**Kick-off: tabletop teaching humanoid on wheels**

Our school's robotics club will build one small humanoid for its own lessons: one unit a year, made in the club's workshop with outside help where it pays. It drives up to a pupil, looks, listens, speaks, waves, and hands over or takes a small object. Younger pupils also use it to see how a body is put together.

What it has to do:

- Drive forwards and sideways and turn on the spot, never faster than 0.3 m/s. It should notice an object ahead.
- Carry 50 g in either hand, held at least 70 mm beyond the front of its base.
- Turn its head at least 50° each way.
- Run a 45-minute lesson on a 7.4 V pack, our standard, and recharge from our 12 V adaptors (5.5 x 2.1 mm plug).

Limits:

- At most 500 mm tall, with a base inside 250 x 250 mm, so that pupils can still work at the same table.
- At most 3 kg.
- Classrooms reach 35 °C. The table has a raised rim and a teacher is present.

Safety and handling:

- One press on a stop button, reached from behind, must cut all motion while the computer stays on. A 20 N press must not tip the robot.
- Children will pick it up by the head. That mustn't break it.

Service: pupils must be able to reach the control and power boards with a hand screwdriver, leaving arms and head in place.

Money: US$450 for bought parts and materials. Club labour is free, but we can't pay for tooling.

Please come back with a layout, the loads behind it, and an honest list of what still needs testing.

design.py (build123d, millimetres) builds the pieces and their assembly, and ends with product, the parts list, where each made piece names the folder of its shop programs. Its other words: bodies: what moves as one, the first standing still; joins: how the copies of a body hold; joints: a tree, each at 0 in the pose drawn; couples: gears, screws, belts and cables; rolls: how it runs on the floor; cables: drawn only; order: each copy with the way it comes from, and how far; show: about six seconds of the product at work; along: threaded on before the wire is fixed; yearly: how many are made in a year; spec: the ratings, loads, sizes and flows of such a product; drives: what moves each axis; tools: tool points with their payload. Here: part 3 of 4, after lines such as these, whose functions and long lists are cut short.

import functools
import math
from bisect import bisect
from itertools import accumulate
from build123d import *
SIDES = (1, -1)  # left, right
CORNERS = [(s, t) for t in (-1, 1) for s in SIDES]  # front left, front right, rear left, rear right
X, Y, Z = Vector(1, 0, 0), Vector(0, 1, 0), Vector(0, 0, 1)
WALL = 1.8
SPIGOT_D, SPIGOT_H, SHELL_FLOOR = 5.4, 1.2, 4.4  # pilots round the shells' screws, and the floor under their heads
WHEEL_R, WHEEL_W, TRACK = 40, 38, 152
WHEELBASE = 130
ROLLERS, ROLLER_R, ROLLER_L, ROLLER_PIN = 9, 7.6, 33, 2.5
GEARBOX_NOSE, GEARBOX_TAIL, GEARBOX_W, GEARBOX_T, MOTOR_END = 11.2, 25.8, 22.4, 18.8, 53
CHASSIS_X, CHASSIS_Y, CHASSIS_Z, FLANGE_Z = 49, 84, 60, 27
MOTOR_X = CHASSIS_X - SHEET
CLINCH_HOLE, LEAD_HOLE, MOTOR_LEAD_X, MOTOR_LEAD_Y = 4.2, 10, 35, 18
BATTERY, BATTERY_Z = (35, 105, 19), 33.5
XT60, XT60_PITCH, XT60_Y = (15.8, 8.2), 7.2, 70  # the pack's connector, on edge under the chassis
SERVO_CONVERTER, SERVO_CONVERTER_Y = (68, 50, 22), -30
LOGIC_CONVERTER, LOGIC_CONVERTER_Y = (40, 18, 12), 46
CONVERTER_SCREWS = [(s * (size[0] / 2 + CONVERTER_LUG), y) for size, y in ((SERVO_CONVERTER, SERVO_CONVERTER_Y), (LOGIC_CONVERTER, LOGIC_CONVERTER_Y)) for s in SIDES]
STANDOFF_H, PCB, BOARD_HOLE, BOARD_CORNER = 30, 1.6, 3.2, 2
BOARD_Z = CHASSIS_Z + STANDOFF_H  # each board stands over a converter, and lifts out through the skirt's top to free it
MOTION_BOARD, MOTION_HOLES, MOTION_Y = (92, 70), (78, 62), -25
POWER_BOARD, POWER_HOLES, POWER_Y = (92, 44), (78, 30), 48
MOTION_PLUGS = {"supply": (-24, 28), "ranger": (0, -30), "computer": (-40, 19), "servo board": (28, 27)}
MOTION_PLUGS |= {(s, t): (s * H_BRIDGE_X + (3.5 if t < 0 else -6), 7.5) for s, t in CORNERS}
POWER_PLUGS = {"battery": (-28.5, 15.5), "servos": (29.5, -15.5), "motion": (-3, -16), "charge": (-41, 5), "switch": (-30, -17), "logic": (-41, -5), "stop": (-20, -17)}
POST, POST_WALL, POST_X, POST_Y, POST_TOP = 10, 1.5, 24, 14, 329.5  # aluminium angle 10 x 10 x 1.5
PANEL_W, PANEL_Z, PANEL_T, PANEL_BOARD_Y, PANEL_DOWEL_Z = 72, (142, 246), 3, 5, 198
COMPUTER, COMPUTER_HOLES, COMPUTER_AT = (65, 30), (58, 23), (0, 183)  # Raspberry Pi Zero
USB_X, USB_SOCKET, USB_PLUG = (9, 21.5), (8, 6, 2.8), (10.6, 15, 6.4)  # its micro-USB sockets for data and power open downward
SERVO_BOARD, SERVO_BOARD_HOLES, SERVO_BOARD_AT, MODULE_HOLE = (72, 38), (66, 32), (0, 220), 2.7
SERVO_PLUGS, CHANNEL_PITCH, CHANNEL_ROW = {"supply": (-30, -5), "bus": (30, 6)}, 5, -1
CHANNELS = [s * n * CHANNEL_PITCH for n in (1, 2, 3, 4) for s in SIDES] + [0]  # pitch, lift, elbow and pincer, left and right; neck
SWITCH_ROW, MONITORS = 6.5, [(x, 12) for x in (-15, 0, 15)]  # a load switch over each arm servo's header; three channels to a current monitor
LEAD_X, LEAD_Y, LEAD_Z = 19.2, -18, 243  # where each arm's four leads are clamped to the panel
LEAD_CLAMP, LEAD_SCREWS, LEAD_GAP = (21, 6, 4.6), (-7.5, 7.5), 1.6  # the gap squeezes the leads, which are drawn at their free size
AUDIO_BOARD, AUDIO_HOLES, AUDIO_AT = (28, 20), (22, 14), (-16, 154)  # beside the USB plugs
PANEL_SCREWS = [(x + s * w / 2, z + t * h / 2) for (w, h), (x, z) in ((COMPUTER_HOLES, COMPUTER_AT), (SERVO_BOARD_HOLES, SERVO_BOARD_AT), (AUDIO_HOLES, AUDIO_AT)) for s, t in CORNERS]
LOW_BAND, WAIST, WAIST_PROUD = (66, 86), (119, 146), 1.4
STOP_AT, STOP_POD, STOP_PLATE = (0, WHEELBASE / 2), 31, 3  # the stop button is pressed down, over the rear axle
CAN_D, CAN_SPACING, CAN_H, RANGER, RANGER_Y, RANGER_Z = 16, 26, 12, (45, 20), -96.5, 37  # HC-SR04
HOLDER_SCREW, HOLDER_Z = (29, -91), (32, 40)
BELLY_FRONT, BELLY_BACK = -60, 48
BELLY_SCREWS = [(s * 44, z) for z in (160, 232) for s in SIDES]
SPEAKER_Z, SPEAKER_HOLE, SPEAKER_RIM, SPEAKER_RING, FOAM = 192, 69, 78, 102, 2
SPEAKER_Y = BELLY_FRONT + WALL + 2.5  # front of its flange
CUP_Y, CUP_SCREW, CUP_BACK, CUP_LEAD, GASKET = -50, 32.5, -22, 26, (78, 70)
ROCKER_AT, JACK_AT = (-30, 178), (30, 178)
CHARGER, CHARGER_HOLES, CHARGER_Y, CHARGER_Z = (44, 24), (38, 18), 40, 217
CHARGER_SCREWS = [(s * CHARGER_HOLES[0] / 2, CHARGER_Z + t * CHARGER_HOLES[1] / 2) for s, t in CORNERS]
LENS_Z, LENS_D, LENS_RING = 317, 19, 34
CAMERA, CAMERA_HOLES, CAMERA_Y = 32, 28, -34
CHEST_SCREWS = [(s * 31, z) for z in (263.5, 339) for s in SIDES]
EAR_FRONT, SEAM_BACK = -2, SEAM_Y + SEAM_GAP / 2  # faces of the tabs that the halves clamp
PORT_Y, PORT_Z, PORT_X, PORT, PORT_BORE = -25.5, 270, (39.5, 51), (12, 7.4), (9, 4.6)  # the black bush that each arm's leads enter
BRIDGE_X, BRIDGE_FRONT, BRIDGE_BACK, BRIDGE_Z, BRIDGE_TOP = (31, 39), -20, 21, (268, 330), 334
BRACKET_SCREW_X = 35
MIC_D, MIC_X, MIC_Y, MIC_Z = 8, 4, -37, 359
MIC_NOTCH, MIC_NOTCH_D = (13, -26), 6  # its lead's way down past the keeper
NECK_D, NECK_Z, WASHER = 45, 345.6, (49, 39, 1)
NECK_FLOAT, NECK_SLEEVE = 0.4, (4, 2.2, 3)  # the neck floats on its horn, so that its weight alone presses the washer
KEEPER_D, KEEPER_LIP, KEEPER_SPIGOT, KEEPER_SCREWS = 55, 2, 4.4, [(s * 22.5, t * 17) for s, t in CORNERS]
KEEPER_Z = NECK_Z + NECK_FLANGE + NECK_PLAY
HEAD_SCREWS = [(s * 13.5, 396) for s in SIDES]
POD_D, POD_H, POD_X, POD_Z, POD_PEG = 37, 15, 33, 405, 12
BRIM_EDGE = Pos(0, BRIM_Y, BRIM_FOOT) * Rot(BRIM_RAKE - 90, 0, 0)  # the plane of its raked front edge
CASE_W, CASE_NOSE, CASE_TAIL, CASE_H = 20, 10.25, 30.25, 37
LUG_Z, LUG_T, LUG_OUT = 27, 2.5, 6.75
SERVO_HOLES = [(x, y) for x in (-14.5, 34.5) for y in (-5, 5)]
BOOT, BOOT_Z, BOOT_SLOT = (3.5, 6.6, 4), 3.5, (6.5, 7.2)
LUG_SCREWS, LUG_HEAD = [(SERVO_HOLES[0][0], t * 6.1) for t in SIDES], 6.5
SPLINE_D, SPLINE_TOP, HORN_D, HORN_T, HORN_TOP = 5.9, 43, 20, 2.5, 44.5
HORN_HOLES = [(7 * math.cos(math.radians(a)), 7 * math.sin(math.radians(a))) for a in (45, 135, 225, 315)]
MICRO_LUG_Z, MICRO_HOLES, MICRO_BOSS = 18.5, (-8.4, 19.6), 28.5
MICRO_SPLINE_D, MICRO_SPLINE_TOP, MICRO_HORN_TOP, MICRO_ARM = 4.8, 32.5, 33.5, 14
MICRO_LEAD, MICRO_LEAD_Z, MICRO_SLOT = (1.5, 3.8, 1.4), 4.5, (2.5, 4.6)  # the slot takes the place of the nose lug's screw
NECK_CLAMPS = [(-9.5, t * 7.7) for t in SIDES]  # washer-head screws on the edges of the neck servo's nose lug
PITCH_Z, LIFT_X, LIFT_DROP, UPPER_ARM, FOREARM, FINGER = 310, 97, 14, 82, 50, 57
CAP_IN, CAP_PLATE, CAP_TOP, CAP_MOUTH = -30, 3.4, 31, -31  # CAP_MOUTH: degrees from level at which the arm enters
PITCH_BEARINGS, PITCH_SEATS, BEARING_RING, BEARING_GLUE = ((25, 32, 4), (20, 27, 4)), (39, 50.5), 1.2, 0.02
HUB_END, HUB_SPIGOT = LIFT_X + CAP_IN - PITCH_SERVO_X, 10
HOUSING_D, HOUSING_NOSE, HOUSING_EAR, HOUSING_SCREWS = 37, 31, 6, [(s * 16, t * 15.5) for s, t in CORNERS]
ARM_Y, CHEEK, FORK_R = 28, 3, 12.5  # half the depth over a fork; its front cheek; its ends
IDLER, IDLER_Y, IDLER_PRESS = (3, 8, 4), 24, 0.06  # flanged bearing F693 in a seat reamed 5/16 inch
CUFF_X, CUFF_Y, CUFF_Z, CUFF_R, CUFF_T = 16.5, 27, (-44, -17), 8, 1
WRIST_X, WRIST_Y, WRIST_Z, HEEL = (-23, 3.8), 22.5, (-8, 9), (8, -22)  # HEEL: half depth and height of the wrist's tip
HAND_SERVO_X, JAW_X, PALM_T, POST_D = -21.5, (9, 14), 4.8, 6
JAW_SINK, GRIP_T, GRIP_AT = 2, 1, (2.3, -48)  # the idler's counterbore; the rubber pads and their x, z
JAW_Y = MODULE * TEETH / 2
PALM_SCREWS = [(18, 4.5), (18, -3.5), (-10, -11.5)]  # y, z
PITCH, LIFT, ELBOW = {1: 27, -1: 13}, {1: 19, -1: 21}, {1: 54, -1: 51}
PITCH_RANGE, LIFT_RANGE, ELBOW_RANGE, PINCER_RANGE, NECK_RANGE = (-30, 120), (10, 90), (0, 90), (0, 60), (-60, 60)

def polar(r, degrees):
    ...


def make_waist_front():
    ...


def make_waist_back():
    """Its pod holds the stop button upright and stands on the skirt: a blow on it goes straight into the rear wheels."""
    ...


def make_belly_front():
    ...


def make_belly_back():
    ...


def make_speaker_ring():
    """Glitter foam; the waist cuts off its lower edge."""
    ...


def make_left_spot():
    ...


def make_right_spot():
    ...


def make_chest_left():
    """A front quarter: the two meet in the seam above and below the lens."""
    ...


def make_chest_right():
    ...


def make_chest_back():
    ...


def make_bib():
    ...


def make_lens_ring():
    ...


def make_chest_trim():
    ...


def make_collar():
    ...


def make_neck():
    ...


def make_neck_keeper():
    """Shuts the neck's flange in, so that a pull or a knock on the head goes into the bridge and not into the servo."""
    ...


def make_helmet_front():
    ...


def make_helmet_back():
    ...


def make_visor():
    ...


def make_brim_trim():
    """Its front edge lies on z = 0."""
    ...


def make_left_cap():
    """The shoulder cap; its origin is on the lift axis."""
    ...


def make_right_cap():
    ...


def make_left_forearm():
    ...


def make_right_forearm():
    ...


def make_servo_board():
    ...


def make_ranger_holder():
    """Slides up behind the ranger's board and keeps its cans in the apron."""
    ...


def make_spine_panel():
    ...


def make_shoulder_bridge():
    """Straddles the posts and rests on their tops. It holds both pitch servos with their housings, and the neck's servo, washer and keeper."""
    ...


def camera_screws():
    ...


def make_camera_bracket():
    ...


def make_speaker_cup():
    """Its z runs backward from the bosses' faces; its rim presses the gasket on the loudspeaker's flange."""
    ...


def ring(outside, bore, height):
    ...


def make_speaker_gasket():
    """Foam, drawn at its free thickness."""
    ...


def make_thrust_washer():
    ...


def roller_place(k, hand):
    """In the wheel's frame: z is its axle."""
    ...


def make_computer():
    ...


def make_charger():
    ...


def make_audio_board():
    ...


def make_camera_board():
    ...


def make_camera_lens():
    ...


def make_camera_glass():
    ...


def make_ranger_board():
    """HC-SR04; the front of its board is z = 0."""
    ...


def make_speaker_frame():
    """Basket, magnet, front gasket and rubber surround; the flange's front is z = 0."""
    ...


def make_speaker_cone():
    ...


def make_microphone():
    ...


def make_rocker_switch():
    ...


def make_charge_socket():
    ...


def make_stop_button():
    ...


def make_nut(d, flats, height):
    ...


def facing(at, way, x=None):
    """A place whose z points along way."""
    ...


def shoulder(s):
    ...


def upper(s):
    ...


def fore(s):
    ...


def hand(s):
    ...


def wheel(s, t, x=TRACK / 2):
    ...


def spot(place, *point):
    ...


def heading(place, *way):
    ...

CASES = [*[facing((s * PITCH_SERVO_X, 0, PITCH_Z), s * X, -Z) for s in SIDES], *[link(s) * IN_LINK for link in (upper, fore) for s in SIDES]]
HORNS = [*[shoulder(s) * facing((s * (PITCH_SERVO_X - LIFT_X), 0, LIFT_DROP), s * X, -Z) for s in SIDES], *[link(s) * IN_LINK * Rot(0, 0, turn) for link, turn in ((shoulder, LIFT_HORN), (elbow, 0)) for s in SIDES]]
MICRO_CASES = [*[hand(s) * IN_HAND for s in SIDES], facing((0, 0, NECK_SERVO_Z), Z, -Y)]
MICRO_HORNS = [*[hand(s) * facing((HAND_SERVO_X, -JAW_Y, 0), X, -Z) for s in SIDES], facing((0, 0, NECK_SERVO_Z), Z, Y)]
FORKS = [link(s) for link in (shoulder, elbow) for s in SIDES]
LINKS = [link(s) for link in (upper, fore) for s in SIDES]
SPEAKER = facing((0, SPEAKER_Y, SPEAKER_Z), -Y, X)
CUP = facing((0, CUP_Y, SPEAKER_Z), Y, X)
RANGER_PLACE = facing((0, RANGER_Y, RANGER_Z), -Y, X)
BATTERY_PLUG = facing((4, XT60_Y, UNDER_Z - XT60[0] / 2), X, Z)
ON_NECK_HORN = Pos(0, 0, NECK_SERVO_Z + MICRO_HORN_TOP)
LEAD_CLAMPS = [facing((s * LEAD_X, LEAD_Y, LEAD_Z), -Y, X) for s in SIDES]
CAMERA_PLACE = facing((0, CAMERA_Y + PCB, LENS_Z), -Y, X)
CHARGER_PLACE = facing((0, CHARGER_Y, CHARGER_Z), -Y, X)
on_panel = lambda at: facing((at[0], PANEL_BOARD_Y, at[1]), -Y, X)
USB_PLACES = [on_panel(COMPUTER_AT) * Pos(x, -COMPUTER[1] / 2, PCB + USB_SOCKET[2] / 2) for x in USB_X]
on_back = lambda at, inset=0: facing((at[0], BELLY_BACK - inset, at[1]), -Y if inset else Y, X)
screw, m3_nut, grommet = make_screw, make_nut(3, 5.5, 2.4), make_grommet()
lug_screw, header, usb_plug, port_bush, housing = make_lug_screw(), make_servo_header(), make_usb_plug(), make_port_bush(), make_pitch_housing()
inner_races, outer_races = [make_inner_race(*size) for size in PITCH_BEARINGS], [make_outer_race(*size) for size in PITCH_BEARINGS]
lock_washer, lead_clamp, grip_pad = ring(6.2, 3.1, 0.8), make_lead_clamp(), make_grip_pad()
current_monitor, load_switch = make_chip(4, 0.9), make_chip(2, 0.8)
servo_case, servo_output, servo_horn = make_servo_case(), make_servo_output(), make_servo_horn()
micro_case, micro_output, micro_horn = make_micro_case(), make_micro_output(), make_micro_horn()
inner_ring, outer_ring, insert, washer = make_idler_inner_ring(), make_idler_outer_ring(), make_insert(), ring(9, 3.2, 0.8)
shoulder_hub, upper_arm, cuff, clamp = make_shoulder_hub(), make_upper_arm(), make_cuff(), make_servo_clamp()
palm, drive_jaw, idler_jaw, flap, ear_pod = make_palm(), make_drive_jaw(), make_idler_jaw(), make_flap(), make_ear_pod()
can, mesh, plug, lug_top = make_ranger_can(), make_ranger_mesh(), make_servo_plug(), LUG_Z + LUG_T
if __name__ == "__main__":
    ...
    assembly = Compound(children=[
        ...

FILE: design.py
        Pos() * make_waist_front(),  # Waist front-1
        Pos() * make_waist_back(),  # Waist back-1
        RANGER_PLACE * make_ranger_board(),  # Ranger board-1
        *[RANGER_PLACE * Pos(s * CAN_SPACING / 2, 0, 0) * can for s in SIDES],  # Ranger can
        *[RANGER_PLACE * Pos(s * CAN_SPACING / 2, 0, 0) * mesh for s in SIDES],  # Ranger mesh
        Pos() * make_ranger_holder(),  # Ranger holder-1
        *[facing((s * HOLDER_SCREW[0], HOLDER_SCREW[1], HOLDER_Z[0]), -Z) * screw(2.9, 16) for s in SIDES],  # Holder screw
        Pos() * make_spine_panel(),  # Spine panel-1
        on_panel(COMPUTER_AT) * make_computer(),  # Computer-1
        *[place * usb_plug for place in USB_PLACES],  # USB plug
        on_panel(SERVO_BOARD_AT) * make_servo_board(),  # Servo board-1
        *[on_panel(SERVO_BOARD_AT) * Pos(x, y, PCB) * current_monitor for x, y in MONITORS],  # Current monitor
        *[on_panel(SERVO_BOARD_AT) * Pos(x, SWITCH_ROW, PCB) * load_switch for x in CHANNELS[:6]],  # Load switch
        *[on_panel(SERVO_BOARD_AT) * Pos(x, CHANNEL_ROW, PCB) * header for x in CHANNELS],  # Servo header
        *[on_panel(SERVO_BOARD_AT) * Pos(x, CHANNEL_ROW, PCB + 2.5) * plug for x in CHANNELS],  # Servo plug
        *[place * lead_clamp for place in LEAD_CLAMPS],  # Lead clamp
        *[place * Pos(x, 0, LEAD_CLAMP[2]) * screw(2.2, 9.5) for place in LEAD_CLAMPS for x in LEAD_SCREWS],  # Relief screw
        on_panel(AUDIO_AT) * make_audio_board(),  # Audio board-1
        *[facing((x, PANEL_BOARD_Y - PCB, z), -Y) * screw(2.2, 6.5) for x, z in PANEL_SCREWS],  # Module screw
        *[facing((x, CAMERA_Y, z), -Y) * screw(2.2, 6.5) for x, z in camera_screws()],  # Module screw
        *[facing((x, CHARGER_Y - PCB, z), -Y) * screw(2.2, 6.5) for x, z in CHARGER_SCREWS],  # Module screw
        Pos() * make_shoulder_bridge(),  # Shoulder bridge-1
        Pos() * make_camera_bracket(),  # Camera bracket-1
        *[facing((s * BRACKET_SCREW_X, BRIDGE_FRONT - PANEL_T, LENS_Z), -Y) * screw(2.9, 9.5) for s in SIDES],  # Bracket screw
        CAMERA_PLACE * make_camera_board(),  # Camera board-1
        CAMERA_PLACE * make_camera_lens(),  # Camera lens-1
        CAMERA_PLACE * make_camera_glass(),  # Camera glass-1
        Pos() * make_chest_left(),  # Chest left-1
        Pos() * make_chest_right(),  # Chest right-1
        Pos() * make_chest_back(),  # Chest back-1
        *[facing((x, SEAM_BACK + SHELL_FLOOR, z), Y) * screw(2.9, 19) for x, z in CHEST_SCREWS + HEAD_SCREWS],  # Shell screw
        *[facing((s * PORT_X[0], PORT_Y, PORT_Z), s * X, Y) * port_bush for s in SIDES],  # Port bush
        Pos() * make_bib(),  # Bib-1
        Pos() * make_lens_ring(),  # Lens ring-1
        Pos() * make_chest_trim(),  # Chest trim-1
        Pos() * make_belly_front(),  # Belly front-1
        Pos() * make_belly_back(),  # Belly back-1
        *[facing((x, POST_Y + 3, z), Y) * screw(2.9, 25) for x, z in BELLY_SCREWS],  # Belly screw
        facing((0, BELLY_FRONT, SPEAKER_Z), -Y, X) * make_speaker_ring(),  # Speaker ring-1
        Pos() * make_left_spot(),  # Left spot-1
        Pos() * make_right_spot(),  # Right spot-1
        SPEAKER * make_speaker_frame(),  # Speaker frame-1
        SPEAKER * make_speaker_cone(),  # Speaker cone-1
        SPEAKER * Pos(0, 0, -2 - FOAM) * make_speaker_gasket(),  # Speaker gasket-1
        CUP * make_speaker_cup(),  # Speaker cup-1
        *[CUP * Pos(s * CUP_SCREW, t * CUP_SCREW, 3) * screw(2.9, 9.5) for s, t in CORNERS],  # Cup screw
        on_back(ROCKER_AT) * make_rocker_switch(),  # Main switch-1
        on_back(JACK_AT) * make_charge_socket(),  # Charge socket-1
        on_back(JACK_AT, WALL) * make_nut(8, 13, 4),  # Socket nut-1
        CHARGER_PLACE * make_charger(),  # Charger-1
        Pos(*STOP_AT, WAIST[1]) * make_stop_button(),  # Stop button-1
        facing((*STOP_AT, WAIST[1] - STOP_PLATE), -Z) * make_nut(16, 19, 3),  # Button nut-1
        Pos() * make_collar(),  # Collar-1
        facing((MIC_X, MIC_Y, MIC_Z), -Y) * make_microphone(),  # Microphone-1
        *[Rot(0, 0, 90 - 90 * s) * flap for s in SIDES],  # Shoulder flap
        Pos(0, 0, NECK_Z - WASHER[2]) * make_thrust_washer(),  # Thrust washer-1
        Pos() * make_neck(),  # Neck-1
        Pos() * make_neck_keeper(),  # Neck keeper-1
        *[Pos(x, y, KEEPER_Z) * screw(2.2, 9.5) for x, y in KEEPER_SCREWS],  # Keeper screw
        ON_NECK_HORN * ring(*NECK_SLEEVE),  # Neck sleeve-1
        ON_NECK_HORN * Pos(0, 0, NECK_SLEEVE[2]) * ring(8, 2.7, 0.8),  # Neck washer-1
        ON_NECK_HORN * Pos(0, 0, NECK_SLEEVE[2] + 0.8) * screw(2, 8),  # Neck screw-1
        Pos() * make_helmet_front(),  # Helmet front-1
        Pos() * make_helmet_back(),  # Helmet back-1
        Pos() * make_visor(),  # Visor-1
        BRIM_EDGE * make_brim_trim(),  # Brim trim-1
        *[facing((s * POD_X, 0, POD_Z), s * X) * ear_pod for s in SIDES],  # Ear pod
        *[place * servo_case for place in CASES],  # Servo case
        *[place * servo_output for place in HORNS],  # Servo output
        *[place * servo_horn for place in HORNS],  # Servo horn
        *[place * Pos(0, 0, HORN_TOP) * screw(3, 6) for place in HORNS],  # Horn screw
        *[place * Pos(x, y, lug_top) * screw(3.5, 9.5) for place in CASES[:4] for x, y in SERVO_HOLES[2:]],  # Servo screw
        *[place * Pos(x, y, lug_top) * lug_screw for place in CASES for x, y in LUG_SCREWS],  # Lug screw
        *[MICRO_CASES[2] * Pos(x, y, MICRO_LUG_Z + LUG_T) * lug_screw for x, y in NECK_CLAMPS],  # Lug screw
        *[place * Pos(SERVO_HOLES[2][0], 0, lug_top) * clamp for place in CASES[4:]],  # Servo clamp
        *[place * Pos(x, y, lug_top + 2.5) * screw(3.5, 13) for place in CASES[4:] for x, y in SERVO_HOLES[2:]],  # Clamp screw

        *[place * shoulder_hub for place in HORNS[:2]],  # Shoulder hub
        *[place * Pos(0, 0, PITCH_SEATS[0]) * inner_races[0] for place in HORNS[:2]],  # Root inner race
        *[place * Pos(0, 0, PITCH_SEATS[0]) * outer_races[0] for place in CASES[:2]],  # Root outer race
        *[place * Pos(0, 0, PITCH_SEATS[1]) * inner_races[1] for place in HORNS[:2]],  # Nose inner race
        *[place * Pos(0, 0, PITCH_SEATS[1]) * outer_races[1] for place in CASES[:2]],  # Nose outer race
        *[place * housing for place in CASES[:2]],  # Pitch housing
        *[place * Pos(x, y, LUG_Z + HOUSING_EAR) * screw(2.9, 13) for place in CASES[:2] for x, y in HOUSING_SCREWS],  # Housing screw
        *[place * Pos(x, y, HUB_END + CAP_PLATE) * screw(2, 16) for place in HORNS[:2] for x, y in HORN_HOLES],  # Hub screw
        shoulder(1) * make_left_cap(),  # Left cap-1
        shoulder(-1) * make_right_cap(),  # Right cap-1
        *[place * Pos(x, y, HORN_TOP + CHEEK) * screw(2, 5) for place in HORNS[2:] for x, y in HORN_HOLES],  # Fork screw
        *[place * facing((0, IDLER_Y, 0), Y) * outer_ring for place in FORKS],  # Idler outer ring
        *[place * facing((0, IDLER_Y, 0), Y) * inner_ring for place in LINKS],  # Idler inner ring
        *[place * facing((0, IDLER_Y, 0), Y) * insert for place in LINKS],  # Insert
        *[place * facing((0, IDLER_Y + IDLER[2], 0), Y) * screw(3, 8) for place in LINKS],  # Pivot screw
        *[upper(s) * upper_arm for s in SIDES],  # Upper arm
        *[upper(s) * Pos(0, 0, CUFF_Z[0]) * cuff for s in SIDES],  # Cuff
        fore(1) * make_left_forearm(),  # Left forearm-1
        fore(-1) * make_right_forearm(),  # Right forearm-1
        *[place * micro_case for place in MICRO_CASES],  # Micro case
        *[place * micro_output for place in MICRO_HORNS],  # Micro output
        *[place * micro_horn for place in MICRO_HORNS],  # Micro horn
        *[place * Pos(0, 0, MICRO_HORN_TOP + 2) * screw(2, 6) for place in MICRO_HORNS[:2]],  # Micro horn screw
        *[place * Pos(MICRO_HOLES[1], 0, MICRO_LUG_Z + LUG_T) * screw(2.2, 9.5) for place in MICRO_CASES],  # Micro screw
        *[hand(s) * palm for s in SIDES],  # Palm
        *[hand(s) * facing((WRIST_X[1] + PALM_T - 2, y, z), X) * screw(2.2, 9.5) for s in SIDES for y, z in PALM_SCREWS],  # Palm screw
        *[hand(s) * Pos(0, -JAW_Y, 0) * drive_jaw for s in SIDES],  # Drive jaw
        *[hand(s) * Pos(0, JAW_Y, 0) * idler_jaw for s in SIDES],  # Idler jaw
        *[hand(s) * facing((GRIP_AT[0], y, GRIP_AT[1]), -Y, X) * grip_pad for s in SIDES for y in (0, GRIP_T)],  # Grip pad
        *[hand(s) * facing((JAW_X[1] - JAW_SINK + 0.2, JAW_Y, 0), X) * washer for s in SIDES],  # Jaw washer
        *[hand(s) * facing((JAW_X[1] - JAW_SINK + 1, JAW_Y, 0), X) * screw(2.9, 6.5) for s in SIDES],  # Jaw screw
    ])


# ---------------------------------------------------------------- the product

WHITE, ORANGE, BLACK, GREY = "#f1ede6 plastic", "#e4622a plastic", "#1b1b1d plastic", "#8a8d92 plastic"
NAME = {1: "left", -1: "right"}
WHEELS = [f"{'front' if t < 0 else 'rear'} {NAME[s]} wheel" for s, t in CORNERS]
HUBS = ["Wheel hub A-1", "Wheel hub B-1", "Wheel hub B-2", "Wheel hub A-2"]


def made(material, finish, *names):
    return {name: {"folder": name.lower().replace(" ", "_"), "material": material, "finish": finish} for name in names}


def bought(what, *names, **more):
    return {name: {"bought": what, **more} for name in names}


def tapped(d, pitch, z0, z1, x=0, y=0, male=False):
    return {"male": male, "d": d, "pitch": pitch, "from": [x, y, z0], "to": [x, y, z1]}


def some(name, first, count=1):
    return [f"{name}-{k}" for k in range(first, first + count)]


def nth(name, k, count=1):
    """The k-th set of count copies, from 0."""
    return some(name, k * count + 1, count)


GEARMOTOR = "TT gear motor 6 V 48:1 240 rpm, 1.2 A stalled"
MECANUM = "mecanum wheel 80 x 38 with nine rollers and TT coupling"
SERVO = "standard hobby servo MG996R 6 V 11 kg cm, metal gears, 2.5 A stalled"
MICRO = "micro servo MG90S 6 V 2.2 kg cm, metal gears, 0.7 A stalled"
BEARING = "flanged ball bearing F693ZZ 3 x 8 x 4"
ROOT_BEARING, NOSE_BEARING = "thin-section ball bearing 6705ZZ 25 x 32 x 4", "thin-section ball bearing 6704ZZ 20 x 27 x 4"
SONAR = "ultrasonic ranger HC-SR04 5 V 15 mA"
LOUDSPEAKER = "loudspeaker 3 inch 4 ohm 5 W"
USB_CAMERA = "USB camera module 32 x 32 with M12 lens, 5 V 0.2 A"

pieces = {
    **made("aluminium 5052-H32", "aluminium", "Chassis"),
    **made("aluminium 6063-T6", "aluminium", "Left post", "Right post"),
    **made("FR4", "green", "Motion board", "Power board", "Servo board"),
    **made("acetal (POM)", "white plastic", "Thrust washer"),
    **made("foam", "black foam", "Battery pad", "Speaker gasket"),
    **made("rubber NR", "white rubber", "Grip pad"),
    **made("foam", ORANGE, "Speaker ring", "Cuff"),
    **made("PETG", GREY, "Spine foot", "Spine panel", "Shoulder bridge", "Camera bracket", "Battery tray", "Ranger holder", "Lead clamp", "Neck keeper"),
    **made("PETG", WHITE, "Left cap", "Right cap", "Upper arm", "Left forearm", "Right forearm", "Servo clamp", "Palm", "Drive jaw", "Idler jaw"),
    **made("PETG", BLACK, "Shoulder hub", "Pitch housing", "Port bush"),
    **made("PETG", "#454341 plastic", "Visor"),
    **made("PLA", WHITE, "Skirt", "Belly front", "Belly back", "Chest left", "Chest right", "Chest back", "Collar", "Shoulder flap", "Helmet front", "Helmet back"),
    **made("PLA", ORANGE, "Low band", "Waist front", "Waist back", "Left spot", "Right spot", "Lens ring", "Chest trim", "Brim trim", "Ear pod"),
    **made("PLA", BLACK, "Neck", "Speaker cup"),
    **made("PLA", "#26282f plastic", "Bib"),
    **bought(GEARMOTOR, "Gear motor", finish="#f2c21b plastic", material="ABS", grams=13),
    **bought(GEARMOTOR, "Motor can", finish="zinc steel", material="steel", grams=16),
    **bought(GEARMOTOR, "Motor shaft", finish="white plastic", material="acetal (POM)", grams=1),
    **bought(MECANUM, "Wheel hub A", "Wheel hub B", finish="#f4b71c plastic", material="ABS", grams=64),
    **bought(MECANUM, "Roller", finish="black rubber", material="TPU", grams=6),
    **bought(SERVO, "Servo case", finish=BLACK, material="PA6", grams=53),
    **bought(SERVO, "Servo output", finish="brass", material="brass", grams=2, threads=[tapped(3, 0.5, SPLINE_TOP, SPLINE_TOP - 6)]),
    **bought("disc horn 25T, 20 across, four M2 on 14", "Servo horn", finish="black paint", material="aluminium", grams=2.5, threads=[tapped(2, 0.4, HORN_TOP, HORN_TOP - HORN_T, x, y) for x, y in HORN_HOLES]),
    **bought(MICRO, "Micro case", finish=BLACK, material="PA6", grams=12),
    **bought(MICRO, "Micro output", finish="brass", material="brass", grams=1.4, threads=[tapped(2, 0.4, MICRO_SPLINE_TOP, MICRO_SPLINE_TOP - 6)]),
    **bought("single-arm horn 20T", "Micro horn", finish=BLACK, material="PA6", grams=0.3),
    **bought(BEARING, "Idler inner ring", finish="steel", material="steel", grams=0.3),
    **bought(BEARING, "Idler outer ring", finish="steel", material="steel", grams=0.7),
    **bought(ROOT_BEARING, "Root inner race", finish="steel", material="steel", grams=2.9),
    **bought(ROOT_BEARING, "Root outer race", finish="steel", material="steel", grams=4.2),
    **bought(NOSE_BEARING, "Nose inner race", finish="steel", material="steel", grams=2.4),
    **bought(NOSE_BEARING, "Nose outer race", finish="steel", material="steel", grams=3.5),
    **bought("lithium polymer battery pack 2S 7.4 V 3000 mAh 20C with balancing 30 A protection board and thermistor", "Battery", finish="#27489c plastic", grams=165),
    **bought("XT60 connector, shrouded half, 30 A", "Battery socket", finish="#f2c21b plastic", material="PA6", grams=3.3),
    **bought("XT60 connector, pack's half, 30 A", "Battery plug", finish="#f2c21b plastic", material="PA6", grams=3.4),
    **bought("2S lithium charger module, 9 to 24 V in, 8.4 V 1.5 A out, guarded against reversed input and back-feed", "Charger", finish="#1c4fa0 plastic", grams=9),
    **bought("step-down converter module 7.4 V to 6 V 20 A", "Servo converter", finish="aluminium", material="aluminium", grams=120),
    **bought("step-down converter module 7.4 V to 5 V 3 A", "Logic converter", finish="aluminium", material="aluminium", grams=20),
    **bought("single-board computer Raspberry Pi Zero 2 WH 5 V 2 W", "Computer", finish="#1f7a3c plastic", grams=13),
    **bought("micro-USB B plug", "USB plug", finish=BLACK, material="PVC", grams=1.5),
    **bought("pin header 1 x 3 at 2.54, 3 A", "Servo header", finish=BLACK, material="brass", grams=0.2),
    **bought("three-channel current monitor INA3221, I2C", "Current monitor", finish=BLACK, grams=0.05),
    **bought("high-side load switch 18 V 3 A", "Load switch", finish=BLACK, grams=0.02),
    **bought("dual H-bridge breakout board TB6612FNG 6 V, 1.2 A a channel, 3.2 A peak", "Bridge module", finish="#b3201c plastic", grams=2.5),
    **bought("pin socket 1 x 8 at 2.54, 3 A", "Bridge socket", finish=BLACK, grams=0.6),
    **bought("servo lead plug, three poles at 2.54", "Servo plug", finish=BLACK, material="PA6", grams=0.3),
    **bought("I2S audio board with microphone input and 3 W amplifier, 5 V", "Audio board", finish="#5a2d8c plastic", grams=5),
    **bought(USB_CAMERA, "Camera board", finish="#1f7a3c plastic", grams=6, threads=[tapped(12, 0.5, PCB + 7, PCB + 1)]),
    **bought(USB_CAMERA, "Camera lens", finish=BLACK, grams=7, threads=[tapped(12, 0.5, PCB + 7, PCB + 2, male=True)]),
    **bought(USB_CAMERA, "Camera glass", finish="#2c4a4a plastic", material="glass", grams=0.2),
    **bought(SONAR, "Ranger board", finish="#1c4fa0 plastic", grams=4.5),
    **bought(SONAR, "Ranger can", finish="aluminium", material="aluminium", grams=2),
    **bought(SONAR, "Ranger mesh", finish=BLACK, grams=0.1),
    **bought(LOUDSPEAKER, "Speaker frame", finish=BLACK, material="steel", grams=130),
    **bought(LOUDSPEAKER, "Speaker cone", finish="#4a4644 plastic", grams=3),
    **bought("electret microphone capsule 8 x 7, 3 V", "Microphone", finish=BLACK, grams=0.7),
    **bought("SWITCH rocker", "Main switch"),
    **bought("JACK 5.5x2.1", "Charge socket"),
    **bought("ISO4035 M8x1", "Socket nut"),
    **bought("latching mushroom stop button 16 mm, one break contact 3 A", "Stop button", finish="#c8201a plastic", grams=12, threads=[tapped(16, 1, 0, -10, male=True)]),
    **bought("panel nut M16x1", "Button nut", finish=BLACK, grams=1, threads=[tapped(16, 1, 0, 3)]),
    **bought(f"brass hexagon standoff M3 x {STANDOFF_H}", "Standoff", finish="brass", material="brass", grams=4.8, threads=[tapped(3, 0.5, 0, STANDOFF_H)]),
    **bought("ISO2338 3x6", "Dowel"),
    **bought("brass spacer 2.2 x 4 x 3", "Neck sleeve", finish="brass", material="brass", grams=0.2),
    **bought("wide washer DIN 9021 M2.5", "Neck washer", finish="zinc steel", material="steel", grams=0.3),
    **bought("split lock washer DIN 127 M3", "Lock washer", finish="zinc steel", material="steel", grams=0.1),  # drawn flat and closed
    **bought("wide washer DIN 9021 M3", "Jaw washer", finish="zinc steel", material="steel", grams=0.3),
    **bought("rubber grommet for a 10 hole in 2 sheet", "Grommet", finish="black rubber", material="rubber", grams=0.4),
    **bought("CLINCH M3", "Clinch nut"),
    **bought("INSERT M3x4", "Insert"),
    **bought("ISO4032 M3", "Motor nut"),
    # Screws in horns, splines and inserts carry a nylon locking patch, which their names leave out
    **bought("ISO7045 M2x5", "Fork screw", finish="blackened steel"),
    **bought("ISO7045 M2x6", "Micro horn screw"),
    **bought("ISO7045 M2x8", "Neck screw"),
    **bought("ISO7045 M2x16", "Hub screw", finish="blackened steel"),
    **bought("ISO7045 M3x6", "Horn screw", "Converter screw", finish="blackened steel"),
    **bought("ISO7045 M3x8", "Standoff screw", "Tray screw", "Pivot screw"),
    **bought("ISO7045 M3x6", "Board screw"),
    **bought("ISO7045 M3x25", "Motor bolt"),
    **bought("TAPPING 2.2x6.5", "Module screw"),
    **bought("TAPPING 2.2x9.5", "Palm screw", "Micro screw", "Relief screw", "Keeper screw"),
    **bought("washer-head tapping screw 2.2 x 9.5, head 6.5", "Lug screw", finish="blackened steel", material="steel", grams=0.4, threads=[tapped(2.2, -0.8, 0, -9.5, male=True)]),
    **bought("TAPPING 2.2x19", "Wheel screw"),
    **bought("TAPPING 2.9x9.5", "Chassis screw", "Post screw", "Bracket screw", "Cup screw"),
    **bought("TAPPING 2.9x6.5", "Jaw screw"),
    **bought("TAPPING 2.9x13", "Housing screw"),
    **bought("TAPPING 2.9x16", "Holder screw"),
    **bought("TAPPING 2.9x19", "Shell screw"),
    **bought("TAPPING 2.9x25", "Belly screw"),
    **bought("TAPPING 3.5x9.5", "Servo screw"),
    **bought("TAPPING 3.5x13", "Clamp screw"),
}

bodies, joints, drives, couples, tools = {"base": ["Chassis-1"]}, [], [], [], []
joins = [
    *[[nut, "Chassis-1", "press"] for nut in some("Clinch nut", 1, 8)],
    *[[pad, "Chassis-1", "glue"] for pad in some("Battery pad", 1, 2)],
    ["Low band-1", "Skirt-1", "glue"],
    ["Waist front-1", "Belly front-1", "glue"],
    ["Waist back-1", "Belly back-1", "glue"],
    ["Battery socket-1", "Chassis-1", "glue"],
    ["Battery plug-1", "Battery socket-1", "press"],  # sprung contacts, pulled apart by hand
    *[[trim, "Belly front-1", "glue"] for trim in ("Speaker ring-1", "Left spot-1", "Right spot-1")],
    *[[trim, half, "glue"] for trim in ("Bib-1", "Lens ring-1", "Chest trim-1", "Collar-1") for half in ("Chest left-1", "Chest right-1")],
    *[[part, "Collar-1", "glue"] for part in ("Microphone-1", *some("Shoulder flap", 1, 2))],
    *[[part, "Helmet front-1", "glue"] for part in ("Visor-1", "Brim trim-1", *some("Ear pod", 1, 2))],
    *[[f"Servo plug-{k}", f"Servo header-{k}", "press"] for k in range(1, 10)],  # likewise sprung contacts
    *[[plug, "Computer-1", "press"] for plug in some("USB plug", 1, 2)],  # likewise
    *[[header, "Servo board-1", "solder"] for header in some("Servo header", 1, 9)],
    *[[chip, "Servo board-1", "solder"] for chip in some("Current monitor", 1, 3) + some("Load switch", 1, 6)],
    *[[dowel, "Spine foot-1", "glue"] for dowel in some("Dowel", 1, 2)],
    *[[dowel, "Spine panel-1", "glue"] for dowel in some("Dowel", 3, 2)],
    ["Port bush-1", "Chest left-1", "glue"],
    ["Port bush-2", "Chest right-1", "glue"],
    *[[f"Bridge module-{k // 2 + 1}", f"Bridge socket-{k + 1}", "press"] for k in range(4)],  # likewise
    *[[socket, "Motion board-1", "solder"] for socket in some("Bridge socket", 1, 4)],
    *[[grommet, "Chassis-1", "snap"] for grommet in some("Grommet", 1, 2)],
    ["Camera glass-1", "Camera lens-1", "glue"],
    ["Speaker gasket-1", "Speaker cup-1", "glue"],
    ["Main switch-1", "Belly back-1", "snap"],
]


def hinge(name, on, moves, at, axis, limits=None, posed=0):
    joints.append({"name": name, "type": "hinge", "on": on, "moves": moves, "at": at, "axis": axis, **({"range": [v - posed for v in limits]} if limits else {})})


def servo_drive(joint, k):
    """Every drive's peak is its stall torque at 6 V."""
    drives.append({"joint": joint, "by": nth("Servo case", k) + nth("Servo output", k), "rated": 0.43, "peak": 1.08, "speed": 353})


def micro_drive(joint, k):
    drives.append({"joint": joint, "by": nth("Micro case", k) + nth("Micro output", k), "rated": 0.08, "peak": 0.21, "speed": 600})


def output_side(k):
    """What turns with the k-th standard servo's spline."""
    return nth("Servo output", k) + nth("Servo horn", k) + nth("Horn screw", k)


def micro_side(k):
    return nth("Micro output", k) + nth("Micro horn", k)


def fork_side(k):
    """What the k-th fork carries: lifts first, then elbows."""
    return output_side(k + 2) + nth("Fork screw", k, 4) + nth("Idler outer ring", k)


def link_side(k):
    return nth("Servo case", k + 2) + nth("Lug screw", k + 2, 2) + nth("Idler inner ring", k) + nth("Insert", k) + nth("Pivot screw", k)


for k, (s, t) in enumerate(CORNERS):
    bodies[WHEELS[k]] = [HUBS[k], *nth("Motor shaft", k), *nth("Wheel screw", k)]
    hinge(WHEELS[k], "base", WHEELS[k], wheel(s, t).position, X)
    drives.append({"joint": WHEELS[k], "by": nth("Gear motor", k) + nth("Motor shaft", k), "rated": 0.03, "peak": 0.08, "speed": 1440})
    for n, copy in enumerate(nth("Roller", k, ROLLERS)):  # each roller runs free on its own axis
        name, place = f"{WHEELS[k]} roller {n + 1}", wheel(s, t) * roller_place(n, -s * t)
        bodies[name] = [copy]
        hinge(name, WHEELS[k], name, place.position, heading(place, 0, 0, 1))

for k, s in enumerate(SIDES):
    side, cap, forearm_copy = NAME[s], f"{NAME[s].title()} cap-1", f"{NAME[s].title()} forearm-1"
    bodies[f"{side} shoulder"] = [cap, *nth("Shoulder hub", k), *nth("Root inner race", k), *nth("Nose inner race", k), *nth("Hub screw", k, 4), *output_side(k), *fork_side(k)]
    bodies[f"{side} upper arm"] = [*nth("Upper arm", k), *nth("Cuff", k), *link_side(k), *nth("Servo screw", k + 2, 2), *fork_side(k + 2)]
    bodies[f"{side} forearm"] = [forearm_copy, *link_side(k + 2), *nth("Servo clamp", k), *nth("Clamp screw", k, 2), *nth("Micro case", k), *nth("Micro screw", k), *nth("Palm", k), *nth("Palm screw", k, 3), *nth("Jaw washer", k), *nth("Jaw screw", k)]
    bodies[f"{side} drive jaw"] = nth("Drive jaw", k) + micro_side(k) + nth("Micro horn screw", k) + nth("Grip pad", 2 * k)
    bodies[f"{side} idler jaw"] = nth("Idler jaw", k) + nth("Grip pad", 2 * k + 1)
    hinge(f"{side} pitch", "base", f"{side} shoulder", (s * LIFT_X, 0, PITCH_Z), -X, PITCH_RANGE, PITCH[s])
    hinge(f"{side} lift", f"{side} shoulder", f"{side} upper arm", upper(s).position, heading(upper(s), 0, -s, 0), LIFT_RANGE, LIFT[s])
    hinge(f"{side} elbow", f"{side} upper arm", f"{side} forearm", fore(s).position, heading(fore(s), 0, s, 0), ELBOW_RANGE, ELBOW[s])
    hinge(f"{side} pincer", f"{side} forearm", f"{side} drive jaw", spot(hand(s), JAW_X[0], -JAW_Y, 0), heading(hand(s), -1, 0, 0), PINCER_RANGE)
    hinge(f"{side} idler", f"{side} forearm", f"{side} idler jaw", spot(hand(s), JAW_X[0], JAW_Y, 0), heading(hand(s), -1, 0, 0))
    couples.append({"follows": f"{side} idler", "drive": f"{side} pincer", "ratio": -1, "between": nth("Idler jaw", k) + nth("Drive jaw", k)})
    for stage, axis in enumerate(("pitch", "lift", "elbow")):
        servo_drive(f"{side} {axis}", k + 2 * stage)
    micro_drive(f"{side} pincer", k)
    tools.append({"on": f"Drive jaw-{k + 1}", "at": spot(hand(s), GRIP_AT[0], 0, GRIP_AT[1]), "payload_kg": 0.05})
    joins += [[f"Grip pad-{2 * k + 1}", f"Drive jaw-{k + 1}", "glue"], [f"Grip pad-{2 * k + 2}", f"Idler jaw-{k + 1}", "glue"]]
    joins += [[f"Cuff-{k + 1}", f"Upper arm-{k + 1}", "glue"]]  # double-sided tape, which peels to free the servo and leads
    joins += [[f"Insert-{k + 1}", f"Upper arm-{k + 1}", "press"], [f"Insert-{k + 3}", forearm_copy, "press"]]  # knurled and melted in
    joins += [[f"{end} {race} race-{k + 1}", f"{seat}-{k + 1}", "glue"] for end in ("Root", "Nose") for race, seat in (("inner", "Shoulder hub"), ("outer", "Pitch housing"))]
    joins += [[f"Idler outer ring-{k + 1}", cap, "press"], [f"Idler outer ring-{k + 3}", f"Upper arm-{k + 1}", "press"]]

bodies["head"] = ["Neck-1", "Neck sleeve-1", "Neck washer-1", "Neck screw-1", "Helmet front-1", "Helmet back-1", "Visor-1", "Brim trim-1", *some("Ear pod", 1, 2), *some("Shell screw", 5, 2), *micro_side(2)]
hinge("neck", "base", "head", (0, 0, NECK_Z), Z, NECK_RANGE)
micro_drive("neck", 2)


def put(copies, way=None, travel=30):
    return {"put": [copies] if isinstance(copies, str) else copies, **({"from": way, "travel": travel} if way is not None else {})}


def group(name, steps, way, travel):
    return [{"group": name, "steps": steps}, put(f"@{name}", way, travel)]


def servo_in_link(k, link):
    """The k-th link with its insert, servo and horn."""
    front = heading(LINKS[k], 0, -1, 0)
    screws = nth("Lug screw", k + 2, 2) + (nth("Servo screw", k + 2, 2) if k < 2 else [])
    return [put(link), put(nth("Insert", k), -front, 10), put(nth("Servo case", k + 2) + nth("Servo output", k + 2), front, 55), put(screws, front), put(nth("Servo horn", k + 2), front, 20)]


def close_fork(k):
    front = heading(LINKS[k], 0, -1, 0)
    return [put(nth("Idler outer ring", k) + nth("Idler inner ring", k), -front, 10), put(nth("Pivot screw", k), -front, 15), put(nth("Horn screw", k + 2), front, 15), put(nth("Fork screw", k, 4), front, 15)]


def pitch_steps(k, s):
    """The servo with its horn, and over it the hub in its bearings and housing."""
    out, bearing = s * X, lambda end: nth(f"{end} inner race", k) + nth(f"{end} outer race", k)
    return [
        put(nth("Servo case", k) + nth("Servo output", k), out, 40), put(nth("Servo screw", k, 2) + nth("Lug screw", k, 2), out), put(nth("Servo horn", k), out), put(nth("Horn screw", k), out),
        *group(f"{NAME[s]} housing", [put(nth("Shoulder hub", k)), put(bearing("Root"), out), put(nth("Pitch housing", k), out, 35), put(bearing("Nose"), out)], out, 30),
        put(nth("Housing screw", k, 4), out, 40),
    ]


def arm_steps(k, s):
    side, out, front, entry = NAME[s], heading(hand(s), 1, 0, 0), heading(fore(s), 0, -1, 0), polar(1, CAP_MOUTH)
    padded = lambda jaw, n: group(f"{side} {jaw.lower()}", [put(nth(jaw, k)), put(nth("Grip pad", 2 * k + n), heading(hand(s), 0, 1 - 2 * n, 0), 10)], out, 30)
    hand_steps = [
        put(nth("Servo clamp", k), front), put(nth("Clamp screw", k, 2), front),
        put(nth("Micro case", k) + nth("Micro output", k), out, 40), put(nth("Micro screw", k), out), put(nth("Palm", k), out), put(nth("Palm screw", k, 3), out),
        put(nth("Micro horn", k), out), *padded("Drive jaw", 0), put(nth("Micro horn screw", k), out), *padded("Idler jaw", 1), put(nth("Jaw washer", k), out), put(nth("Jaw screw", k), out),
    ]
    return [
        put(nth("Port bush", k), s * X), put(f"{side.title()} cap-1", s * X, 40), put(nth("Hub screw", k, 4), s * X, 50),
        *group(f"{side} upper arm", [*servo_in_link(k, f"Upper arm-{k + 1}"), {"put": nth("Cuff", k), "in_place": "wound"}], heading(shoulder(s), s * entry[0], 0, entry[1]), 60), *close_fork(k),
        *group(f"{side} forearm", servo_in_link(k + 2, f"{side.title()} forearm-1") + hand_steps, heading(upper(s), 0, 0, -1), 45), *close_fork(k + 2),
    ]


order = [
    put("Chassis-1"), put(some("Clinch nut", 1, 4), Z, 10), put(some("Clinch nut", 5, 4), -Z, 40), put(some("Grommet", 1, 2), Z, 10),
    put(some("Standoff", 1, 8), Z), put(some("Standoff screw", 1, 8), -Z, 45),
    *group("foot", [put("Spine foot-1"), put(some("Dowel", 1, 2), -Z, 10)], Z, 30), put(some("Chassis screw", 1, 3), -Z, 45),
    put(["Left post-1", "Right post-1"], Z), put(some("Post screw", 1, 4), Y, 15),
    put(["Servo converter-1", "Logic converter-1"], Z, 280), put(some("Converter screw", 1, 4), Z),
    *[step for k, (s, t) in enumerate(CORNERS) for step in (
        {"put": nth("Gear motor", k) + nth("Motor can", k) + nth("Motor shaft", k), "path": [-12 * s * X, -35 * Z]},
        put(nth("Lock washer", k, 2), s * X), put(nth("Motor bolt", k, 2), s * X), {"put": nth("Motor nut", k, 2), "path": [-6 * s * X, -35 * Z]})],
    put(some("Battery pad", 1, 2), -Z, 40), *group("battery", [put("Battery tray-1"), put("Battery-1", Z)], -Z, 40), put(some("Tray screw", 1, 4), -Z, 40),
    put("Battery socket-1", -Z, 40), {"put": ["Battery plug-1"], "path": [9 * X, -35 * Z]},
    *group("motion board", [put("Motion board-1"), put(some("Bridge socket", 1, 4), Z), put(some("Bridge module", 1, 2), Z)], Z, 250),
    put("Power board-1", Z, 250), put(some("Board screw", 1, 8), Z),
    *group("skirt", [
        put("Skirt-1"), {"put": ["Ranger board-1", *some("Ranger can", 1, 2), *some("Ranger mesh", 1, 2)], "path": [16 * Y, -40 * Z]},
        put("Ranger holder-1", -Z), put(some("Holder screw", 1, 2), -Z), put("Low band-1", -Y)], Z, 320),
    put(some("Chassis screw", 4, 4), -Z, 45),
    *[step for k, (s, t) in enumerate(CORNERS) for step in (put([HUBS[k], *nth("Roller", k, ROLLERS)], s * X, 40), put(nth("Wheel screw", k), s * X, 50))],
    *group("panel", [
        put("Spine panel-1"), put(some("Dowel", 3, 2), Y, 10), put(["Computer-1", "Audio board-1"], -Y),
        *group("servo board", [put("Servo board-1"), put(some("Current monitor", 1, 3) + some("Load switch", 1, 6), -Y), put(some("Servo header", 1, 9), -Y)], -Y, 30), put(some("Module screw", 1, 12), -Y)], -Y, 120),
    put(some("Post screw", 5, 4), Y),
    *group("bridge", [
        put("Shoulder bridge-1"), *pitch_steps(0, 1), *pitch_steps(1, -1),
        put(["Micro case-3", "Micro output-3"], Z, 40), put(["Micro screw-3", *some("Lug screw", 13, 2)], Z), put("Micro horn-3", Z), put("Camera bracket-1", -Y), put(some("Bracket screw", 1, 2), -Y),
        put(["Camera board-1", "Camera lens-1", "Camera glass-1"], -Y), put(some("Module screw", 13, 4), -Y, 35)], -Y, 60),
    put(some("Post screw", 9, 4), Y), put(some("USB plug", 1, 2), -Z, 10),
    put("Thrust washer-1", Z), put("Neck-1", Z), put("Neck keeper-1", Z, 65), put(some("Keeper screw", 1, 4), Z, 65),
    put("Neck sleeve-1", Z, 65), put("Neck washer-1", Z, 65), put("Neck screw-1", Z, 65),
    put("Chest left-1", -Y, 80), put("Chest right-1", -Y, 80), put("Chest back-1", Y, 60), put(some("Shell screw", 1, 4), Y, 60),
    put(["Bib-1", "Lens ring-1", "Chest trim-1"], -Y, 50),
    *arm_steps(0, 1), *arm_steps(1, -1),
    *[put(plug, -Y, 20) for plug in some("Servo plug", 1, 9)], put(some("Lead clamp", 1, 2), -Y), put(some("Relief screw", 1, 4), -Y),
    *group("belly front", [
        put("Belly front-1"), put(["Speaker frame-1", "Speaker cone-1"], Y, 70), put("Speaker gasket-1", Y, 70), put("Speaker cup-1", Y, 70), put(some("Cup screw", 1, 4), Y, 70),
        put("Speaker ring-1", -Y), put("Left spot-1", X), put("Right spot-1", -X), put("Waist front-1", -Z)], -Y, 130),
    *group("belly back", [
        put("Belly back-1"), put(["Main switch-1", "Charge socket-1"], Y), put("Socket nut-1", -Y, 50), put("Charger-1", -Y, 50), put(some("Module screw", 17, 4), -Y, 50),
        *group("waist back", [put("Waist back-1"), put("Stop button-1", Z), put("Button nut-1", -Z)], -Z, 30)], Y, 110),
    put(some("Belly screw", 1, 4), Y, 60),
    *group("collar", [put("Collar-1"), put("Microphone-1", -Y), put("Shoulder flap-1", X), put("Shoulder flap-2", -X)], Z, 60),
    *group("face", [put("Helmet front-1"), put("Visor-1", -Y), put("Brim trim-1", Z)], -Y, 50), put("Helmet back-1", Y, 50), put(some("Shell screw", 5, 2), Y, 50),
    put("Ear pod-1", X), put("Ear pod-2", -X),
]


def servo_lead(*stops):
    """Ground, supply and signal, 0.14 mm2 each, in one bundle; a stop is a point on the base, or (body, point)."""
    stops = [stop if isinstance(tuple(stop)[0], str) else ("base", stop) for stop in stops]
    points = [Vector(point) for _, point in stops]
    legs = [(b - a).normalized() for a, b in zip(points, points[1:])]
    cores, across = {"black": [], "#7a1c14": [], "#3a2a20": []}, Vector(1, 2, 3)
    for (body, _), point, before, after in zip(stops, points, legs[:1] + legs, legs + legs[-1:]):
        way = (before + after).normalized()
        across = (across - way * across.dot(way)).normalized()
        for k, through in enumerate(cores.values()):
            u, v = polar(0.65, 120 * k)
            through.append([body, point + across * u + way.cross(across) * v, way])
    return [{"d": 1.1, "finish": f"{colour} rubber", "through": through} for colour, through in cores.items()]


def loom(d, colours, corners, first=X, last=None):
    """Wires side by side on the base, bent at three diameters round each corner. first, last: from one terminal to the next at each end."""
    points, middle = [Vector(corner) for corner in corners], (len(colours) - 1) / 2
    legs = [(b - a).normalized() for a, b in zip(points, points[1:])]
    stops, sides = [(points[0], legs[0])], [first.normalized()]
    for point, a, b in zip(points[1:], legs, legs[1:]):
        back, side = (3 + middle) * d * math.tan(math.radians(a.get_angle(b)) / 2), sides[-1]
        stops += [(point - a * back, a), (point + b * back, b)]
        sides += [side, side - (a + b) * side.dot(b) / (1 + a.dot(b))]
    stops, sides, last = [*stops, (points[-1], legs[-1])], sides + sides[-1:], last or sides[-1]
    run = [0, *accumulate((b - a).length for (a, _), (b, _) in zip(stops, stops[1:]))]
    twist = math.degrees(math.atan2(sides[-1].cross(last).dot(legs[-1]), sides[-1].dot(last)))
    apart = lambda far: d + 0.1 + sum((end.length - d) * max(0, 1 - gone / (6 * d)) for end, gone in ((first, far), (last, run[-1] - far)))
    offsets = [side.rotate(Axis((0, 0, 0), way), twist * far / run[-1]) * apart(far) for (_, way), side, far in zip(stops, sides, run)]
    return [{"d": d, "finish": f"{colour} rubber", "through": [["base", point + offset * (k - middle), way] for (point, way), offset in zip(stops, offsets)]} for k, colour in enumerate(colours)]


def on_board(plugs, middle, name, height):
    """A lead's first two corners: the plug, and straight above it."""
    x, y = plugs[name]
    return [(x, y + middle, BOARD_Z + PCB + 1), (x, y + middle, BOARD_Z + height)]


def in_terminal(name, way, out):
    """A lead's first two corners at a screw terminal of the power board, whose mouth faces way along y."""
    x, y = POWER_PLUGS[name]
    return [(x, y + POWER_Y + way * far, BOARD_Z + PCB + 5.5) for far in (5, 5 + out)]


def to_channel(k):
    """A servo lead's last stops, through the clamp to its plug."""
    x, z, top = CHANNELS[k], SERVO_BOARD_AT[1] + CHANNEL_ROW, PANEL_BOARD_Y - PCB - 16.5
    lane = math.copysign(LEAD_X + 2.5 * (k // 2 - 1.5), x) if x else 0
    return [*[(lane, LEAD_Y - LEAD_GAP / 2, LEAD_Z + up) for up in (9, 4, -4)], ((x + lane) / 2, top - 6, z + 12), (x, top - 6, z + 5), (x, top - 3, z + 0.6), (x, top, z)]


SHOULDER_LOOP = ((77, 18, 1), (70, 32, -1), (62, 25, -1), (62, 0, -1), (62, -18, -2.5))  # x, y, height over the port; slack for the whole range


def arm_leads(k, s):
    """Lift, elbow and pincer: under the cuff, in a loop at each joint, and through the bush in the chest's side."""
    # The elbow's and the pincer's leads are lengthened by plug-in extensions, drawn as one run
    up = lambda x, y, z: (f"{NAME[s]} upper arm", spot(upper(s), s * x, y, z))
    low = lambda x, y, z: (f"{NAME[s]} forearm", spot(fore(s), s * x, y, z))
    groove, boot, root = 1.5 - CUFF_X, CASE_NOSE + BOOT[0], HAND_SERVO_X + MICRO_LEAD_Z
    through_bush = lambda n: [(s * x, PORT_Y + 2.6 * (n - 1) + y, PORT_Z + z) for x, y, z in ((55, 0, 0), (PORT_X[1] - 1, 0, 0), (PORT_X[0], 0, 0), (30, 0, 1), (LEAD_X + 2.5 * n, 1, -3))]
    inward = lambda n: [up(-21, 9 + 2.5 * n, 1.5 * n - 11), *[(s * x, y, PORT_Z + rise + 2.5 * n) for x, y, rise in SHOULDER_LOOP], *through_bush(n)]
    under_cuff = lambda n: [up(groove, 9 + 2.5 * n, z) for z in (-54, -48, -35, -20, -16)]
    gallery = [low(root, -s * 17.5, -FOREARM), low(root, -s * 19.2, 2 - FOREARM), low(root, -s * 18.3, 6 - FOREARM), low(root, -s * 15, 7.6 - FOREARM), *[low(root + 1, y, 7.6 - FOREARM) for y in (-12, 5, 9) if s > 0]]
    return [
        *servo_lead(up(0, 16, boot), up(-1, 16, 17), up(-6, 15, 18.2), up(-14, 13, 13), up(-17.5, 10, 3), *inward(0), *to_channel(k + 2)),
        *servo_lead(low(0, 16, boot), low(-1, 16, 17), low(-6, 15, 18.2), low(-13, 11, 17), up(-4, 0, -59.5), up(-13, 9, -60), *under_cuff(1), *inward(1), *to_channel(k + 4)),
        *servo_lead(*gallery, low(-14.5, 12, 9 - FOREARM), low(-13.5, 11.5, 14 - FOREARM), low(-13.2, 11.5, -26), low(-13.2, 11.5, -14), low(-13.4, 11.5, -9), low(-16, 13, -4), up(-19, 20, -70), up(-25, 26, -66), up(-26, 20, -60), up(-19, 14, -59), *under_cuff(2), *inward(2), *to_channel(k + 6)),
    ]


def motor_lead(s, t):
    x, lane, over, under = s * (MOTOR_X - GEARBOX_T / 2), MOTOR_LEAD_Y + 1.5 * t, 19 + 2 * s * t, 53 - 1.2 * t
    corners = [*on_board(MOTION_PLUGS, MOTION_Y, (s, t), over), (s * 51, 4 * t - 8, BOARD_Z + over), (s * 51, lane, 70), (s * MOTOR_LEAD_X, lane, 70), (s * MOTOR_LEAD_X, lane, under), (x, 3 * t, under), (x, 3 * t, WHEEL_R), (x, t * (WHEELBASE / 2 - MOTOR_END), WHEEL_R)]
    return loom(1.4, POLES, corners, XH * X, 6 * X)


power = lambda name, height: on_board(POWER_PLUGS, POWER_Y, name, height)
motion = lambda name, height: on_board(MOTION_PLUGS, MOTION_Y, name, height)
front_of = lambda at, x, z, *heights: [(at[0] + x, PANEL_BOARD_Y - PCB - up, at[1] + z) for up in heights]
POLES, XH, VH, TERMINAL = ("red", "black"), 2.5, 3.96, 5.08  # pitches of the plugs and terminals
HEAVY, FEED, LIGHT = 3.6, 2.2, 1.6  # silicone wire of 2.5, 0.75 and 0.35 mm2, for 30, 10 and 5 A
xt60_z, converter_back, logic_front = BATTERY_PLUG.position.Z, SERVO_CONVERTER_Y + SERVO_CONVERTER[1] / 2, LOGIC_CONVERTER_Y - LOGIC_CONVERTER[1] / 2
usb_end, servo_supply = COMPUTER_AT[1] - COMPUTER[1] / 2 - USB_PLUG[1], SERVO_BOARD_AT[1] + SERVO_PLUGS["supply"][1]

# Rails, all from the 7.4 V pack (30 A protection, XT60) through the 25 A fuse on the power board; with every motor stalled they take 22 A, 24 A from a flat pack:
#   7.4 V, 2 A, switched  3 A resettable fuse -> main switch -> logic converter, the Nano on the motion board, and through the stop button the relay's coil
#   7.4 V, 20 A, drives   30 A relay -> servo converter (15.4 A), and through a 7.5 A fuse the wheel converter (4.3 A); the stop button drops the relay
#   6 V, 20 A             servo converter -> servo board -> six standard servos (2.5 A stalled) and three micro servos (0.7 A), 17.1 A in all; each lead has a resettable fuse and a 0.02 ohm shunt, and each standard servo's a load switch
#   6 V, 5 A              wheel converter -> two plug-in TB6612 bridges (3.2 A peak a channel) -> four gear motors (1.2 A stalled), one pair each
#   5 V, 3 A              logic converter -> computer -> camera (USB) and audio board (I2S) -> loudspeaker and microphone
#   5 V, 0.1 A            Nano -> ranger (trigger and echo); I2C to the servo board; a serial lead with a reset line, by which the computer also programs the Nano
#   8.4 V, 1.5 A, charge  socket (9 to 24 V, dead without an adaptor) -> charger -> 3 A resettable fuse -> pack
# Each servo reads its own potentiometer; there are no brakes, outside encoders or fans. After a stop the servo board starts with its outputs off.
# The Nano reads the current monitors over I2C: it opens a blocked arm servo's load switch, through a spare output of the servo driver, and eases a blocked pincer
# The controller ramps the wheels and keeps them under 0.3 m/s; with an arm low and bent the hand can reach the body, and it must keep it clear.
# Signal leads hold their cores in one sheath, and the plugs on the boards' keyed sockets aren't drawn
cables = [
    *loom(HEAVY, POLES, [(0, BATTERY[1] / 2, 38), (0, 95.3, 38), (25.2, 95.3, 44), (25.2, XT60_Y, xt60_z), spot(BATTERY_PLUG, 0, 0, 8)], HEAVY * Z, XT60_PITCH * Z),
    *loom(HEAVY, POLES, [*in_terminal("battery", 1, 14), (-29, 94, 54), (-24.7, XT60_Y, xt60_z), spot(BATTERY_PLUG, 0, 0, -16)], -TERMINAL * X, XT60_PITCH * Z),
    *loom(HEAVY, POLES, [*in_terminal("servos", -1, 12.8), (POWER_PLUGS["servos"][0], 14.7, 70), (POWER_PLUGS["servos"][0], converter_back, 70)], -TERMINAL * X, -TERMINAL * X),
    *loom(HEAVY, POLES, [(-29.5, converter_back, 70), (-29.5, 16, 70), (-29.5, 16, 108), (-33, -12, 136), (-33, -12, 172), (-49, -8, 196), (-49, -2.1, servo_supply), *front_of(SERVO_BOARD_AT, SERVO_PLUGS["supply"][0] - 5, SERVO_PLUGS["supply"][1], 5.5)], -TERMINAL * X, TERMINAL * Z),
    *loom(FEED, ("orange", *POLES), [*power("motion", 30), (-12, 8, 124), *motion("supply", 32)[::-1]], VH * X, -VH * X),
    *loom(LIGHT, POLES, [*power("logic", 20), (-44, 22, 110), (-44, 23, 80), (-31, 27, 66), (-29, 39.5, 66), (-LOGIC_CONVERTER[0] / 2, 39.5, 66)], -XH * Y, XH * Z),
    *loom(3, ["black"], [(17, logic_front, 66), (17, 27.5, 66), (17, 28, 82), (8, 19, 88), (8, 13, 110), (USB_X[1], 2, 128), (USB_X[1], 2, usb_end)]),
    *loom(LIGHT, ("red", "red"), [*power("switch", 24), (-32, 46, 122), (-32, 46, 136), (-31, 24, 140), (-30, 24, ROCKER_AT[1]), (ROCKER_AT[0], BELLY_BACK - 17, ROCKER_AT[1])], XH * X, 7 * X),
    *loom(LIGHT, ("yellow", "yellow"), [*power("stop", 42), (28, 31, 132), (28, 42, 122), (0, 42, 117), (*STOP_AT, 117), (*STOP_AT, WAIST[1] - 22)], XH * X, 6 * X),  # its loop lets the back half stand off while it is plugged in
    *loom(LIGHT, POLES, [*power("charge", 36), (-38, 28, 138), (-36, 22, 196), (-32, 35, CHARGER_Z), (-21, 35, CHARGER_Z)], -XH * Y, 3.5 * Z),

    *loom(LIGHT, POLES, [(JACK_AT[0], BELLY_BACK - 13, JACK_AT[1]), (JACK_AT[0], 26, JACK_AT[1]), (32, 35, CHARGER_Z), (21, 35, CHARGER_Z)], 4 * X, 3.5 * Z),
    *loom(LIGHT, ["green"], [(SERVO_CONVERTER[0] / 2, SERVO_CONVERTER_Y + 10, 72), (CONVERTER_SCREWS[0][0], SERVO_CONVERTER_Y + 10, 72), (*CONVERTER_SCREWS[0], 72), (*CONVERTER_SCREWS[0], CHASSIS_Z + 4.4)]),  # ground to the chassis
    *[core for s, t in CORNERS for core in motor_lead(s, t)],
    *loom(2.5, ["blue"], [*motion("ranger", 21), (0, -72, BOARD_Z + 18), (0, -89.5, 74), (0, -89.5, RANGER_Z + RANGER[1] / 2 - 0.5)]),
    *loom(2.5, ["blue"], [*motion("servo board", 40), (35, -14, 150), (35, -18, 212), *front_of(SERVO_BOARD_AT, *SERVO_PLUGS["bus"], 18, 1)]),
    *loom(2.5, ["blue"], [*motion("computer", 22), (-24, -17, 126), *front_of(COMPUTER_AT, -18, 11.5, 20, 8.5)]),
    *loom(LIGHT, POLES, [*front_of(COMPUTER_AT, -12, 11.5, 8.5, 15), *front_of(AUDIO_AT, -4, 7.5, 15, 8.5)], XH * X, XH * X),
    *loom(2.5, ["blue"], [*front_of(COMPUTER_AT, 10, 11.5, 8.5, 17), *front_of(AUDIO_AT, 4, 7.5, 17, 8.5)]),
    *loom(1.4, POLES, [*front_of(AUDIO_AT, 0, -6, 8.5, 14), (-12, -10, 122), (0, -16, 122), (0, -16, SPEAKER_Z - CUP_LEAD), (0, SPEAKER_Y + 11, SPEAKER_Z - CUP_LEAD)], 3.5 * X, 6 * X),
    *loom(1, POLES, [(MIC_X, MIC_Y + 7, MIC_Z), (MIC_X + 1, -26, MIC_Z), (*MIC_NOTCH, MIC_Z - 2), (*MIC_NOTCH, 340), (9, -27.5, 330), (9, -27.5, 285), (-6, -22, 262), (-6, 19, 252), (-6, 19, 136), (-6, -9, 136), *front_of(AUDIO_AT, 10, 0, 12.4, 6)], XH * X, XH * X),
    *loom(3, ["black"], [(-4, CAMERA_Y + PCB + 1.5, LENS_Z - 12), (-4, -30, 274), (USB_X[0], -18, 262), (USB_X[0], 20, 256), (USB_X[0], 20, 130), (USB_X[0], 2, 130), (USB_X[0], 2, usb_end)]),
